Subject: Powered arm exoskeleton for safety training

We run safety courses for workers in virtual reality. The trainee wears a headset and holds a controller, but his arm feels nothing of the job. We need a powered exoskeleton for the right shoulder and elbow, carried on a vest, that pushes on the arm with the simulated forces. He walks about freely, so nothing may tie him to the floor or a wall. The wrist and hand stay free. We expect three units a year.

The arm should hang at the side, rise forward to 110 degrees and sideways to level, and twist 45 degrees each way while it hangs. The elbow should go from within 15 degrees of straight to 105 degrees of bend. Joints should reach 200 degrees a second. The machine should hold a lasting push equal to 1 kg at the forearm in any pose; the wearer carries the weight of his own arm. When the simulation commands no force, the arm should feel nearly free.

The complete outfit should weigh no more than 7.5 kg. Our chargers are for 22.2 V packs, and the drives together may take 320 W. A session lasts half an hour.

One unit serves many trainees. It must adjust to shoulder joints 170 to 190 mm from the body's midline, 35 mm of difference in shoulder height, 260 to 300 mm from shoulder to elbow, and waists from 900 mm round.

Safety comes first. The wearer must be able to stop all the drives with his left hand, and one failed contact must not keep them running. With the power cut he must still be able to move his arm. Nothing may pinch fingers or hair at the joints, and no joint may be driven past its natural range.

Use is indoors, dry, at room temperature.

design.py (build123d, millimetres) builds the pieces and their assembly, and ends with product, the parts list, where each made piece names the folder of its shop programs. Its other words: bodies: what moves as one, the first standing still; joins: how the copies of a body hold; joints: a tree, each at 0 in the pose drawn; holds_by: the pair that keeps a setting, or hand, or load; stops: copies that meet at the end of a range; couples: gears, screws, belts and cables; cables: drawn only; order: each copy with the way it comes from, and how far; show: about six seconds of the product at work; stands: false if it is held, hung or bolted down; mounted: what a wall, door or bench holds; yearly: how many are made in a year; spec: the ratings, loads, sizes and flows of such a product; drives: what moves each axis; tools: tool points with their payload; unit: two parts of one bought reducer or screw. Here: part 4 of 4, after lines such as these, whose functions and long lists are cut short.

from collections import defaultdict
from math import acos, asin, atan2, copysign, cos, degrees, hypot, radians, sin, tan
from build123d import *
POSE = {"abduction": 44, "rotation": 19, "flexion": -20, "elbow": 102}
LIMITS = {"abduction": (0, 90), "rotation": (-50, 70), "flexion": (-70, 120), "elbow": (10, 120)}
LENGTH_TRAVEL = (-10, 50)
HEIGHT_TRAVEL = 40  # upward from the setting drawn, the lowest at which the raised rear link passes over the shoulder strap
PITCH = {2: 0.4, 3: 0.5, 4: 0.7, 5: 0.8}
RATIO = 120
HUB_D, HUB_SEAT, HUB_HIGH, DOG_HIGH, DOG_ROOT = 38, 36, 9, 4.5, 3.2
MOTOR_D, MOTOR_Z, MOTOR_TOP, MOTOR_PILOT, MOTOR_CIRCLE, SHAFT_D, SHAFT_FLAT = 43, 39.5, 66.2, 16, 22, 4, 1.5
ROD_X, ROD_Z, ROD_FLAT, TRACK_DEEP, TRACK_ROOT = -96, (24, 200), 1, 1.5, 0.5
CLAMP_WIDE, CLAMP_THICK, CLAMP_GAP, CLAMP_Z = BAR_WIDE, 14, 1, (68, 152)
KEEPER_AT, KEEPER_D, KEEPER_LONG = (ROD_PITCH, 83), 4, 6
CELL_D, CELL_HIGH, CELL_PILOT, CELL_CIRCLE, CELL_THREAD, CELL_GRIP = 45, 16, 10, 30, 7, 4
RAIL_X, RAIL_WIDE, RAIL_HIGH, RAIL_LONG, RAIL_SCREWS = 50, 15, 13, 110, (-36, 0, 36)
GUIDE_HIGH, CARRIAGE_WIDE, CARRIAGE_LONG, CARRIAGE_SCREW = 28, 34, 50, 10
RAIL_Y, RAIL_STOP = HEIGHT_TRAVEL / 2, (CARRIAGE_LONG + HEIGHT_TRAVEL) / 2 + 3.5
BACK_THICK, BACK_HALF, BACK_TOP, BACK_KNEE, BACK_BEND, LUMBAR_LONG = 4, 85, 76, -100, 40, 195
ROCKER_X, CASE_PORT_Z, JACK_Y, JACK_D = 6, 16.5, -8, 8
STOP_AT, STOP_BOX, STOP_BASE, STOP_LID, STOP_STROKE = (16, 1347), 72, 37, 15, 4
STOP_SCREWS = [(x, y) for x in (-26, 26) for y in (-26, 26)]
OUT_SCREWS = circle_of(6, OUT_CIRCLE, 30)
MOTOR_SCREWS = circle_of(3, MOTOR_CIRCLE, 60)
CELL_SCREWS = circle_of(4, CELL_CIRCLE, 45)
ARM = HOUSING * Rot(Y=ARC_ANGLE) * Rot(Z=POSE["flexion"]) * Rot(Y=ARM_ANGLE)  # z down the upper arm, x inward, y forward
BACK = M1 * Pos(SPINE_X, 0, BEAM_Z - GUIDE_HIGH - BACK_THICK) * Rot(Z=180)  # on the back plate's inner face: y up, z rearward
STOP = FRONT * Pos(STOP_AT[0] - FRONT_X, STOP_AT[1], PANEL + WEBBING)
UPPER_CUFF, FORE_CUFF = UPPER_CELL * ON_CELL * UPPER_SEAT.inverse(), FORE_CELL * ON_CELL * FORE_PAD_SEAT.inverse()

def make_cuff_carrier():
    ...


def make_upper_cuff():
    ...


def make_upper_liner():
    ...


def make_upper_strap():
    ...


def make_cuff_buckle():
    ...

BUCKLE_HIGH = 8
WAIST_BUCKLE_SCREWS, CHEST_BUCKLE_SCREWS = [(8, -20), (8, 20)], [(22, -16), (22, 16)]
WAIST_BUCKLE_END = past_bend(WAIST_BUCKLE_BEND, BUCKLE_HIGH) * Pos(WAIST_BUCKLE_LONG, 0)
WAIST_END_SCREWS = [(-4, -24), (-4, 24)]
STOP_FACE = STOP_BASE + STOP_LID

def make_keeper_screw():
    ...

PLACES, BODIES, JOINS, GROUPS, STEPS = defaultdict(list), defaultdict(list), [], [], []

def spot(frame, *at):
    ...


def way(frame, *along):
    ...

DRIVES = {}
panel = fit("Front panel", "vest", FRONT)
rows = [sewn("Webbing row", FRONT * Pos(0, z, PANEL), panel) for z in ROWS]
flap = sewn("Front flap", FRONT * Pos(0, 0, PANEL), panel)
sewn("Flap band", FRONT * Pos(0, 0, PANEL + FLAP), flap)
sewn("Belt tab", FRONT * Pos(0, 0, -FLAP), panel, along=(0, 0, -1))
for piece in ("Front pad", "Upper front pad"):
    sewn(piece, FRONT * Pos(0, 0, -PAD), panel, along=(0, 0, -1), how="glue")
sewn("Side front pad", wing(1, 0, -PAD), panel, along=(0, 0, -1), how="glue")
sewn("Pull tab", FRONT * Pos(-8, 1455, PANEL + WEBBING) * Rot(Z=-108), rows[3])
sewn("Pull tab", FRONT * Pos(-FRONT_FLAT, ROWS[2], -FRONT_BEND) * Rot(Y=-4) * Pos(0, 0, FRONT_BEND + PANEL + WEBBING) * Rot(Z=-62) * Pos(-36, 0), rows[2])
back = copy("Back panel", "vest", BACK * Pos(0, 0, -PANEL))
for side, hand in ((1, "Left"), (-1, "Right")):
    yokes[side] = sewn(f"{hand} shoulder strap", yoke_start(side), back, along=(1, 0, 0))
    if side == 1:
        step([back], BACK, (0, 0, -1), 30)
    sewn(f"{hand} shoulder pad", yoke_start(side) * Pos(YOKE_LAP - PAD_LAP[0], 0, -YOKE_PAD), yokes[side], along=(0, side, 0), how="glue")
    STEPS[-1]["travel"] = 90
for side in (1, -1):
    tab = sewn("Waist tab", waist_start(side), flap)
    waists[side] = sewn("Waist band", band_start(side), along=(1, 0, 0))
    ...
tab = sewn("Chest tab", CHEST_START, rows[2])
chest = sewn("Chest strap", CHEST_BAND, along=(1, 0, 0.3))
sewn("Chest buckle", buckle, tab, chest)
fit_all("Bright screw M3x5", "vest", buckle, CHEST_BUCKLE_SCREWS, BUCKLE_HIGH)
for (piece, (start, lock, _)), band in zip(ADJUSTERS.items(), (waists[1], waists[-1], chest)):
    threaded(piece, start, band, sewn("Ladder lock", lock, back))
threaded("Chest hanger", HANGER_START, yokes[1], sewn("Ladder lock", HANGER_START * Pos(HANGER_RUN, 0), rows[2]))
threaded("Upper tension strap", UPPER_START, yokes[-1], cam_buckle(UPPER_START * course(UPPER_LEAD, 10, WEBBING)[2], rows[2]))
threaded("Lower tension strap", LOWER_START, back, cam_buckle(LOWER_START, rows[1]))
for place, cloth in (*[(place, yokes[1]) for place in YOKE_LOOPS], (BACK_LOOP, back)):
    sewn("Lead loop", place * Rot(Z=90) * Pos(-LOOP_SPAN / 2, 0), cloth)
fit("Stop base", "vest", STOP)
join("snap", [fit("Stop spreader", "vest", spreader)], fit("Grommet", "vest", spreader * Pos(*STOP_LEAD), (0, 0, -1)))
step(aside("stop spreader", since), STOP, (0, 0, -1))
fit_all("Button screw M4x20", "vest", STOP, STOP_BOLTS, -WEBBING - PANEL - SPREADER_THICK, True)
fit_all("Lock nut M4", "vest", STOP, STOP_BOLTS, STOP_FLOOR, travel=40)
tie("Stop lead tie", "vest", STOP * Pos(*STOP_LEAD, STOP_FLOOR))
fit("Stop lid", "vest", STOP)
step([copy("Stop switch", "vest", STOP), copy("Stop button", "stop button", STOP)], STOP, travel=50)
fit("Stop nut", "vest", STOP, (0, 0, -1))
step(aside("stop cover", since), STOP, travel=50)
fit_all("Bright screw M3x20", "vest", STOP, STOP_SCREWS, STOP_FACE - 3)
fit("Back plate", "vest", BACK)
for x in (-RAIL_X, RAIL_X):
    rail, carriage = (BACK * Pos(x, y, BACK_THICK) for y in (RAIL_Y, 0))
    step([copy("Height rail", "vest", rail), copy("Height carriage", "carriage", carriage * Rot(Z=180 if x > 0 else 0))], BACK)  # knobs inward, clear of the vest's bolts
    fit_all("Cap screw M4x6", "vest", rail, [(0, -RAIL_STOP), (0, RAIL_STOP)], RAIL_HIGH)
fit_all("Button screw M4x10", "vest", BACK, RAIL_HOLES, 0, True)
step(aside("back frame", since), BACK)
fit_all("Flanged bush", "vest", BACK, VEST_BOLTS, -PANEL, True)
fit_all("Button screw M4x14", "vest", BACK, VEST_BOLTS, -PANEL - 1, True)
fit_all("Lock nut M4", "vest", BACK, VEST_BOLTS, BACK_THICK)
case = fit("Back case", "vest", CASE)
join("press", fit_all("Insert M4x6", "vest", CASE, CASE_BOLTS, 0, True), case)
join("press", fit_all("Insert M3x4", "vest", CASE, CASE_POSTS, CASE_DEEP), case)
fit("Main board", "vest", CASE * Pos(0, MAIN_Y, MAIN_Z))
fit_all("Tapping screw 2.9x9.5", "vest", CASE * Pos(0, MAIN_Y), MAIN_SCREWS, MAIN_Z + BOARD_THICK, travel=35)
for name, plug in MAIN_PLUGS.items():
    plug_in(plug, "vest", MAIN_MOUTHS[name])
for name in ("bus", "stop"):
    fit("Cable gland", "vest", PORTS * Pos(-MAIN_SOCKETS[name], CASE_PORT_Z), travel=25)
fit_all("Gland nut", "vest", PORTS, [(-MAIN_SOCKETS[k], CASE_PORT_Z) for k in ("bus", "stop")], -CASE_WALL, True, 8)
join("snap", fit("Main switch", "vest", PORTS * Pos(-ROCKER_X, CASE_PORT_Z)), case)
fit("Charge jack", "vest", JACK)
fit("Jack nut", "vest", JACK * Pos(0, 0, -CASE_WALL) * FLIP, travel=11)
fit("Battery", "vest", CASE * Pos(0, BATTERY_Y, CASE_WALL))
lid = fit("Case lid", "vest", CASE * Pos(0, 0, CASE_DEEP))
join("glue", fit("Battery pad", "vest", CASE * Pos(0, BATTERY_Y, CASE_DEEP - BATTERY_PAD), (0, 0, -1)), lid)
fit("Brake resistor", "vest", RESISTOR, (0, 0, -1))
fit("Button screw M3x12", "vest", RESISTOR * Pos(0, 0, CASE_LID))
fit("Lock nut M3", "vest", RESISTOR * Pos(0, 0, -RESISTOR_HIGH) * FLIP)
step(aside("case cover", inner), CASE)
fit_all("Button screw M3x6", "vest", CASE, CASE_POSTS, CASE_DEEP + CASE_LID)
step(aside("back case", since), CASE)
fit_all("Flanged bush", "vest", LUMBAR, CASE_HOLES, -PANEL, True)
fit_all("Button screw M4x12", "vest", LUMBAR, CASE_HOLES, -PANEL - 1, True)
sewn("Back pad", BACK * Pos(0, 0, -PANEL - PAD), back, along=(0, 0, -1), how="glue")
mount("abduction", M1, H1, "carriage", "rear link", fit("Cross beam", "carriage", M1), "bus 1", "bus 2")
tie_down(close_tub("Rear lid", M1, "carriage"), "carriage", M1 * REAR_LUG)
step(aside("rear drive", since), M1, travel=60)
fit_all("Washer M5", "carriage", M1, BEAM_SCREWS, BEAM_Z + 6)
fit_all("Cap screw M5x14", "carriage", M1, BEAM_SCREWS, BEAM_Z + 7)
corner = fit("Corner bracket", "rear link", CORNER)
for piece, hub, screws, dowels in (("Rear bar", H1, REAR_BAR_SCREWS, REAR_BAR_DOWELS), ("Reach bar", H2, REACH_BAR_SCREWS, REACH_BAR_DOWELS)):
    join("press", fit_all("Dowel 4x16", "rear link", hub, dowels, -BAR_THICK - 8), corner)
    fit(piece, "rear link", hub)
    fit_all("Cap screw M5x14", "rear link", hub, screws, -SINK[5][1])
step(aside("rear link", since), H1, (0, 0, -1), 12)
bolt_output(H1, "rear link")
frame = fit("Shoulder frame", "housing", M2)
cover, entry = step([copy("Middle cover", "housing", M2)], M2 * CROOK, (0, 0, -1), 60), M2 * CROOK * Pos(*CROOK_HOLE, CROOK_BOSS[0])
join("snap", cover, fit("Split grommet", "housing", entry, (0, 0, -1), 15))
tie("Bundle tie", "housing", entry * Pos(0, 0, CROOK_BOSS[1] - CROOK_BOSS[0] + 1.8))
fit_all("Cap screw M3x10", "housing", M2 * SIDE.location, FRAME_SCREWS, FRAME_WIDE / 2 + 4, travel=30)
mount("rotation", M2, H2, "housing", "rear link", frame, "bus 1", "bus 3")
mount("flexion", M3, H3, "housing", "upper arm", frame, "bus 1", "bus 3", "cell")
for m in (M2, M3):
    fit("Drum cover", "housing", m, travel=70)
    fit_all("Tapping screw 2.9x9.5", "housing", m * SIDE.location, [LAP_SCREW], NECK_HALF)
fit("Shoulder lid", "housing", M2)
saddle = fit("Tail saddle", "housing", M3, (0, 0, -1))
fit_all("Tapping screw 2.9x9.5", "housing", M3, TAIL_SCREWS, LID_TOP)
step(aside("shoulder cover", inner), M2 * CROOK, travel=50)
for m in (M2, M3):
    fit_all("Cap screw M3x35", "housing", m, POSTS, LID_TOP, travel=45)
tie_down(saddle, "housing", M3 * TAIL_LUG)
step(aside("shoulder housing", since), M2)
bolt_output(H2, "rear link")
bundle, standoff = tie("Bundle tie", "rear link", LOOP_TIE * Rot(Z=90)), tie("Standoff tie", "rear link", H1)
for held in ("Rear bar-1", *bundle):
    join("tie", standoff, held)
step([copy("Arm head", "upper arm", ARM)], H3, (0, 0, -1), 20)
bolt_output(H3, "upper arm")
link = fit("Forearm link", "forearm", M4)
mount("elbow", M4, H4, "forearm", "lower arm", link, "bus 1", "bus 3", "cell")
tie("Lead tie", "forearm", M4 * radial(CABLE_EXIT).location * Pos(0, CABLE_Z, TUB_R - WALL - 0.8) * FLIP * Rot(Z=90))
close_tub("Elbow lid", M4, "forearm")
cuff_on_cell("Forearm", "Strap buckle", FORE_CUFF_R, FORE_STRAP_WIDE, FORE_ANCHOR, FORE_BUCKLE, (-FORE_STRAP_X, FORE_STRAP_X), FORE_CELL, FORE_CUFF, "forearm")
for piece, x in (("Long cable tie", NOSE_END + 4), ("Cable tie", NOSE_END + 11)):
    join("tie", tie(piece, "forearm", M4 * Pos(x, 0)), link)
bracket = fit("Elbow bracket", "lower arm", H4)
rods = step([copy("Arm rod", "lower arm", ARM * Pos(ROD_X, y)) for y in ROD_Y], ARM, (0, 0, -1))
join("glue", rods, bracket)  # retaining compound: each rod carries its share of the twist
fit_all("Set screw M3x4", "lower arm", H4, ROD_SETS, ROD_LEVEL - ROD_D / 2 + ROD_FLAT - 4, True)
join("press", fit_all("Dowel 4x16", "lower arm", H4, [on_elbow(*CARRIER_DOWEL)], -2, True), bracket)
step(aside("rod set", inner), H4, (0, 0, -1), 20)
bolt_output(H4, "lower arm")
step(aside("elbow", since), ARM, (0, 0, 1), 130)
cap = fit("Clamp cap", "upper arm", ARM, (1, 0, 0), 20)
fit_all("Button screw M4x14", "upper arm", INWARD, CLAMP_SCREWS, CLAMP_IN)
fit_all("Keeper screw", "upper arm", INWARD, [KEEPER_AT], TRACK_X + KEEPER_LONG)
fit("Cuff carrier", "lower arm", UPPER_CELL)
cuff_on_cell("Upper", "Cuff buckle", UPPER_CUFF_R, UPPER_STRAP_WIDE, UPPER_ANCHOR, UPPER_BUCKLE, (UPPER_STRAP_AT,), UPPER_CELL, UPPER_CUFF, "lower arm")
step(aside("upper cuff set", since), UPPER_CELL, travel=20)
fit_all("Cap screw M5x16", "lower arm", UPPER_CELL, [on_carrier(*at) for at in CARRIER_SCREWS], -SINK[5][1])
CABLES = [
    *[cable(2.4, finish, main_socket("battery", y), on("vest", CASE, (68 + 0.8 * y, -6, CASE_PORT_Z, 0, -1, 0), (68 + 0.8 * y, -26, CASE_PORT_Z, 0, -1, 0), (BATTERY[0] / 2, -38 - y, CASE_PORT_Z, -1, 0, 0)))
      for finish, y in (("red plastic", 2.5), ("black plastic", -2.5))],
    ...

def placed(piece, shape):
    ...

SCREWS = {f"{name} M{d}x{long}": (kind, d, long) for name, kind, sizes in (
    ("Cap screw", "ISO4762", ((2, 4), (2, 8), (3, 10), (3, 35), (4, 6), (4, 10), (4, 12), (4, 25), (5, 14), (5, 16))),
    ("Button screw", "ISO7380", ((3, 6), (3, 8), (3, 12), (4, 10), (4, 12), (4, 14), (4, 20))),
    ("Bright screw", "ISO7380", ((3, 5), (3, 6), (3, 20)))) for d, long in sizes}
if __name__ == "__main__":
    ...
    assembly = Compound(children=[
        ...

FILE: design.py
        *placed("Keeper screw", make_keeper_screw()),  # Keeper screw
        *placed("Cuff carrier", make_cuff_carrier()),  # Cuff carrier
        *placed("Upper cuff", make_upper_cuff()),  # Upper cuff
        *placed("Upper strap", make_upper_strap()),  # Upper strap
        *placed("Upper liner", make_upper_liner()),  # Upper liner
        *placed("Cuff buckle", make_cuff_buckle()),  # Cuff buckle
    ])


def tapped(d, at, z0, z1, frame=Location()):
    return [{"male": False, "d": d, "pitch": PITCH[d], "from": spot(frame, x, y, z0), "to": spot(frame, x, y, z1)} for x, y in at]


def made(material, finish, *names):
    return {name: {"folder": name.lower().replace(" ", "_"), "material": material, "finish": finish} for name in names}


def bought(what, material, finish, grams, **more):
    return {"bought": what, "material": material, "finish": finish, "grams": grams, **more}


BLACK = "black anodised"
MOTOR = "flat brushless motor 45 mm, 24 V 80 W, 0.167 N m at 4 A, with 3.3 V Hall sensors"
REDUCER = "strain wave reducer, size 17, 120:1, short housed unit with crossed-roller bearing and seal"
ENCODER = "absolute magnetic ring encoder, 14 bit, 3.3 V, SSI"
GUIDE = "recirculating ball guide 15 x 110, aluminium rail with steel raceways, carriage with hand lock"
BEARING = "thin-section ball bearing 6705-2RS, 25 x 32 x 4"
STOP_UNIT = "emergency stop switch 22 mm, 40 mm mushroom, twist release, 2 NC, 24 V 3 A"
STOP_CASE = "push-button enclosure 72 x 72 x 52, one 22 mm hole"
JOINT_OF = {"abduction": ("carriage", "rear link"), "rotation": ("rear link", "housing"), "flexion": ("housing", "upper arm"), "elbow": ("lower arm", "forearm")}
TRAVEL = {joint: [limit - POSE[joint] for limit in LIMITS[joint]] for joint in POSE}


def hinge(joint):
    on, moves = JOINT_OF[joint]
    m = DRIVES[joint]["m"]
    return {"name": joint, "type": "hinge", "on": on, "moves": moves, "at": spot(m, 0, 0, 0), "axis": way(m, 0, 0, 1), "range": TRAVEL[joint]}


product = {
    "name": "Right-arm haptic exoskeleton",
    "yearly": 3,
    "pieces": {
        **made("aluminium 6061-T6", "aluminium", "Rear bar", "Reach bar", "Corner bracket", "Shoulder frame", "Bearing retainer"),
        **made("aluminium 7075-T6", "aluminium", "Motor plate", "Output hub", "Stop block"),
        **made("aluminium 6061-T6", BLACK, "Back plate", "Cross beam", "Arm head", "Clamp cap", "Elbow bracket", "Cuff carrier", "Forearm link"),
        **made("aluminium 7075-T6", BLACK, "Stop ring"),
        **made("aluminium 5052-H32", BLACK, "Stop spreader", "Case lid", "Strap clamp"),
        **made("stainless steel 304", "stainless steel", "Cuff plate"),
        **made("stainless steel 303", "stainless steel", "Input hub"),
        **made("stainless steel 420", "stainless steel", "Arm rod"),
        **made("PA12", "black plastic", "Drum cover", "Middle cover", "Shoulder lid", "Tail saddle", "Drive tub", "Rear lid", "Elbow lid", "Upper cuff", "Forearm cuff", "Back case", "Rim plug"),
        **made("FR4", "green plastic", "Drive board", "Main board"),
        **made("fabric", "black fabric", "Front panel", "Webbing row", "Front flap", "Flap band", "Belt tab", "Back panel", "Left shoulder strap", "Right shoulder strap", "Waist band", "Waist tab", "Chest strap", "Chest tab",
               "Chest hanger", "Upper tension strap", "Lower tension strap", "Left strap tail", "Right strap tail", "Short strap tail", "Buckle loop", "Lead loop", "Pull tab", "Upper strap", "Forearm strap"),
        **made("foam", "black foam", "Front pad", "Upper front pad", "Side front pad", "Back pad", "Left shoulder pad", "Right shoulder pad", "Upper liner", "Forearm liner", "Battery pad"),
        "Motor stator": bought(MOTOR, "steel", "copper", 90, threads=tapped(3, MOTOR_SCREWS, MOTOR_Z, MOTOR_Z + 5)),
        "Motor rotor": bought(MOTOR, "steel", "zinc steel", 55),
        "Reducer case": bought(REDUCER, "steel", "steel", 270),
        "Reducer output": bought(REDUCER, "steel", "steel", 145, threads=tapped(4, OUT_SCREWS, HUB_HIGH, HUB_HIGH + 8)),
        "Wave generator": bought(REDUCER, "steel", "steel", 45),
        "Encoder ring": bought(ENCODER, "steel", "blackened steel", 10),
        "Encoder head": bought(ENCODER, "FR4", "black plastic", 2),
        "Load cell": bought("six-axis load cell 45 x 16, 580 N and 20 N m, safe to five times that, 3.3 V, with its own converter, I2C", "aluminium", BLACK, 70,
                            threads=tapped(4, CELL_SCREWS, 0, CELL_THREAD) + tapped(4, CELL_SCREWS, CELL_HIGH, CELL_HIGH - CELL_THREAD)),
        "Input bearing inner": bought(BEARING, "bearing steel 100Cr6", "steel", 3),
        "Input bearing outer": bought(BEARING, "bearing steel 100Cr6", "steel", 4),
        "Stop buffer": bought("polyurethane buffer block 13 x 14 x 6, 55 Shore D", "TPU", "black rubber", 1.3),
        "Board spacer": bought("nylon spacer 6 x 3.2 x 5", "PA6", "white plastic", 0.1),
        "O-ring": {"bought": "ORING 47x1.5"},
        "Height rail": bought(GUIDE, "aluminium", "aluminium", 62, threads=tapped(4, [(0, y) for y in RAIL_SCREWS], 0, 9) + tapped(4, [(0, -RAIL_STOP), (0, RAIL_STOP)], RAIL_HIGH, RAIL_HIGH - 8)),
        "Height carriage": bought(GUIDE, "aluminium", BLACK, 95, threads=tapped(5, [(-CARRIAGE_SCREW, 0), (CARRIAGE_SCREW, 0)], GUIDE_HIGH, GUIDE_HIGH - 9)),
        "Battery": bought("lithium-ion battery pack 6S, 22.2 V 3 Ah 20 A, with protection and balancing board, thermistor and charge lead", "PVC", "blue plastic", 310),
        "Bus plug": bought("Molex Micro-Fit 3.0 plug, 6 poles, 8.5 A a pole", "PA6", "black plastic", 1),
        "Motor plug": bought("Molex Micro-Fit 3.0 plug, 8 poles, 8.5 A", "PA6", "black plastic", 1.3),
        "Signal plug": bought("JST GH plug, 4 poles", "PA6", "white plastic", 0.1),
        "Stop plug": bought("JST XH plug, 4 poles", "PA6", "white plastic", 0.4),
        "Switch plug": bought("JST XH plug, 2 poles", "PA6", "white plastic", 0.2),
        "Brake plug": bought("Molex Micro-Fit 3.0 plug, 2 poles, 8.5 A", "PA6", "black plastic", 0.4),
        "Brake resistor": bought("thick-film power resistor, TO-247, 6.8 ohms, 100 W on a sink", "PBT-GF30", "black plastic", 4),
        "Charge jack": bought("DC panel jack 5.5 x 2.1, 30 V 3 A", "brass C360", "nickel", 4, threads=[{"male": True, "d": JACK_D, "pitch": 0.75, "from": [0, 0, 0], "to": [0, 0, -8]}]),
        "Jack nut": bought("nut M8 x 0.75 of the jack", "brass C360", "nickel", 0.6, threads=[{"male": False, "d": JACK_D, "pitch": 0.75, "from": [0, 0, 0], "to": [0, 0, 2]}]),
        "Power plug": bought("XT30 plug, 2 poles, 15 A", "PA6", "yellow plastic", 1),
        "Grommet": bought("open rubber grommet for an 11 mm hole in a 3 mm wall, 8 mm bore", "rubber", "black rubber", 0.6),
        "Split grommet": bought("split rubber grommet for a 14.5 mm hole in a 6 mm wall", "rubber", "black rubber", 1),
        "Main switch": {"bought": "SWITCH rocker"},
        "Cable gland": {"bought": "GLAND M12", "finish": "black plastic"},
        "Gland nut": bought("gland lock nut M12 x 1.5", "PA6", "black plastic", 1, threads=[{"male": False, "d": 12, "pitch": 1.5, "from": [0, 0, 0], "to": [0, 0, 5]}]),
        "Stop base": bought(STOP_CASE + ", base", "PC", "black plastic", 55, threads=tapped(3, STOP_SCREWS, STOP_BASE, STOP_BASE - 10)),
        "Stop lid": bought(STOP_CASE + ", lid", "PC", "#e0b012 plastic", 32),
        "Stop switch": bought(STOP_UNIT, "PA6", "black plastic", 35, threads=[{"male": True, "d": 22, "pitch": 1, "from": [0, 0, STOP_FACE], "to": [0, 0, STOP_FACE - 14]}]),
        "Stop nut": bought("ring nut M22 x 1 of the stop switch", "PA6", "black plastic", 2, threads=[{"male": False, "d": 22, "pitch": 1, "from": [0, 0, STOP_FACE - 3], "to": [0, 0, STOP_FACE - 9]}]),
        "Stop button": bought(STOP_UNIT, "PA6", "#b8251f plastic", 12),
        "Waist buckle": bought("quick-release buckle for a 75 mm waist band", "acetal (POM)", "black plastic", 36,
                               threads=tapped(3, WAIST_BUCKLE_SCREWS, BUCKLE_HIGH, BUCKLE_HIGH - 6) + tapped(3, WAIST_END_SCREWS, BUCKLE_HIGH, BUCKLE_HIGH - 6, WAIST_BUCKLE_END)),
        "Chest buckle": bought("side-release buckle for 50 mm webbing", "acetal (POM)", "black plastic", 22, threads=tapped(3, CHEST_BUCKLE_SCREWS, BUCKLE_HIGH, BUCKLE_HIGH - 6)),
        "Cam buckle": bought("cam buckle clip for 25 mm webbing", "zinc", "zinc steel", 22),
        "Ladder lock": bought("ladder lock clip for 25 mm webbing", "acetal (POM)", "black plastic", 4),
        "Strap buckle": bought("screw-on cam buckle clip for 25 mm webbing", "acetal (POM)", "black plastic", 7),
        "Cuff buckle": bought("screw-on cam buckle clip for 25 mm webbing, shallow curve", "acetal (POM)", "black plastic", 7),
        "Lead tie": bought("cable tie 100 x 2.5, trimmed", "PA6", "black plastic", 0.1, flexible=True),
        "Stop lead tie": bought("cable tie 100 x 2.5, trimmed on a thin lead", "PA6", "black plastic", 0.1, flexible=True),
        "Bundle tie": bought("cable tie 100 x 2.5, trimmed on three leads", "PA6", "black plastic", 0.1, flexible=True),
        "Standoff tie": bought("cable tie 100 x 2.5, natural, trimmed as a standoff", "PA6", "white plastic", 0.1, flexible=True),
        "Saddle tie": bought("cable tie 100 x 2.5, trimmed on a saddle", "PA6", "black plastic", 0.1, flexible=True),
        "Cable tie": bought("cable tie 100 x 4, trimmed", "PA6", "black plastic", 0.6, flexible=True),
        "Long cable tie": bought("cable tie 200 x 4", "PA6", "grey plastic", 1, flexible=True),
        "Keeper screw": bought("knurled thumb screw M4 x 6, 12 mm head", "steel", "blackened steel", 5, threads=[{"male": True, "d": 4, "pitch": 0.7, "from": [0, 0, 0], "to": [0, 0, -KEEPER_LONG]}]),
        "Flanged bush": bought("flanged spacer bush M4, 6 x 2, flange 12 x 1", "steel", "zinc steel", 1),
        "Stop pin": bought("hardened dowel pin ISO 8734, 4 m6 x 12", "bearing steel 100Cr6", "steel", 1.2),
        "Washer M5": {"bought": "ISO7089 M5"},
        **{f"Lock nut M{d}": {"bought": f"ISO10511 M{d}"} for d in (3, 4)},
        "Set screw M3x4": {"bought": "ISO4026 M3x4"},
        **{f"Insert M{size}": {"bought": f"INSERT M{size}"} for size in ("3x4", "4x6")},
        **{f"Dowel {size}": {"bought": f"ISO2338 {size}"} for size in ("3x20", "4x12", "4x16")},
        "Tapping screw 2.9x9.5": {"bought": "TAPPING 2.9x9.5"},
        **{name: {"bought": f"{kind} M{d}x{long}", **({"finish": "stainless steel"} if name.startswith("Bright") else {})} for name, (kind, d, long) in SCREWS.items()},
    },
    "bodies": dict(BODIES),
    # Screws in metal are set with medium thread lock, which also seals the motors' screw holes.
    "joins": JOINS,
    "joints": [
        {"name": "height", "type": "slide", "on": "vest", "moves": "carriage", "at": spot(BACK, RAIL_X, 0, BACK_THICK + RAIL_HIGH / 2), "axis": way(BACK, 0, 1, 0),
         "range": [0, HEIGHT_TRAVEL], "holds_by": ["Height carriage-2", "Height rail-2"]},
        hinge("abduction"), hinge("rotation"), hinge("flexion"),
        {"name": "arm length", "type": "slide", "on": "upper arm", "moves": "lower arm", "at": spot(ARM, ROD_X, 0, sum(CLAMP_Z) / 2), "axis": way(ARM, 0, 0, 1),
         "range": list(LENGTH_TRAVEL), "holds_by": [cap, rods[1]]},  # the thumb screw keeps the length while the cap's six screws are slack
        hinge("elbow"),
        *[{"name": joint + " rotor", "type": "hinge", "on": d["case"], "moves": joint + " rotor", "at": spot(d["m"], 0, 0, MOTOR_Z), "axis": way(d["m"], 0, 0, 1)} for joint, d in DRIVES.items()],
        {"name": "stop", "type": "slide", "on": "vest", "moves": "stop button", "at": spot(STOP, 0, 0, STOP_FACE + 6), "axis": way(STOP, 0, 0, -1), "range": [0, STOP_STROKE], "holds_by": ["Stop button-1", "Stop switch-1"]},
    ],
    "stops": [
        *[{"joint": joint, "at": end, "between": [d["hub"], buffer]} for joint, d in DRIVES.items() for end, buffer in zip(TRAVEL[joint], d["buffers"])],
        *[{"joint": "height", "at": end, "between": ["Height carriage-2", f"Cap screw M4x6-{k}"]} for end, k in ((0, 3), (HEIGHT_TRAVEL, 4))],
        *[{"joint": "arm length", "at": end, "between": [rods[1], cap]} for end in LENGTH_TRAVEL],
        *[{"joint": "stop", "at": end, "between": ["Stop button-1", "Stop switch-1"]} for end in (0, STOP_STROKE)],
    ],
    "couples": [{"follows": joint + " rotor", "drive": joint, "ratio": -RATIO * d["turn"], "between": [d["wave"], d["flexspline"]], "unit": True} for joint, d in DRIVES.items()],
    # 0.167 N m x 120 x 0.75 rated; the driver's 8 A gives the peak. No brakes: the wearer can move when power is cut.
    "drives": [{"joint": joint, "by": d["motor"], "rated": 15, "peak": 29, "speed": 200, "brake": False} for joint, d in DRIVES.items()],
    "tools": [{"on": "Forearm cuff-1", "at": spot(FORE_CUFF, 0, 0, 0), "payload_kg": 1}],

    # Supply
    #   BAT   22.2 V, 20 A: battery (with its protection) - red and black leads of 1.5 mm2 - main board. It is charged in place, through the jack and its own charge lead.
    #   VM    22.2 V, 14.4 A with all four drives at rated torque and full speed, 7 A with all stalled at their peak: fuse F1 (15 A) - relays K1 and K2 in series (16 A each) - drives.
    #         The drives report their current, and the controller holds the sum to 15 A. Above 26.4 V a chopper puts what the drives give back into the brake resistor (100 W) on the lid.
    #   VLOG  22.2 V, 0.1 A: its own fuse F2, ahead of F1 - main switch (two red wires) - controller and relay coils. With the switch off both relays are open.
    # Stop: each of the button's two contacts feeds one relay's coil (3 mm four-core lead over the left shoulder, with a slack loop on the back), and either cuts all four motors.
    # A latch keeps the coils off after a stop until the main switch has been off and on. The controller can drop them too, and checks both contacts and both relays before each start.
    # One 6 mm sleeve carries two VM and two ground cores of 0.82 mm2, on four poles of each plug (17 A), and the CAN pair: main board - A1 - A2 - A3 - elbow. From A1 to A2, one VM core (red) and the pair (yellow) run beside it.
    # Each drive board works out its winding's heat from the current and its own temperature sensor, and cuts the torque back at 100 C.
    # The bus ends in 120 ohms on the main board, and in a plug with a 120 ohm loop on the elbow's board. A lead of several cores is drawn as one
    # Each motor's phases and Hall sensors reach J4 of its own drive board (8 A peak) by a flat lead, and each encoder J5. There are no brakes and no fans.
    # The upper load cell reaches J6 of A3's board (blue: supply, green: data), the forearm's J6 of the elbow's board.
    "cables": CABLES,
    "order": [*GROUPS, *STEPS],
    "show": [
        {"move": {"abduction": 14, "flexion": 45, "elbow": -65}, "seconds": 1.3},
        {"move": {"abduction": 38, "rotation": 8, "flexion": 85, "elbow": -20}, "seconds": 1.3},
        {"move": {"abduction": 14, "rotation": 0, "flexion": 45, "elbow": -65}, "seconds": 1.3},
        {"move": {"abduction": 0, "rotation": 0, "flexion": 0, "elbow": 0}, "seconds": 1},
    ],
    "stands": False,
    "mounted": ["Back plate-1"],  # the wearer carries it by the vest
    "spec": {"grams": 7500, "volts": 22.2, "watts": 320},
}
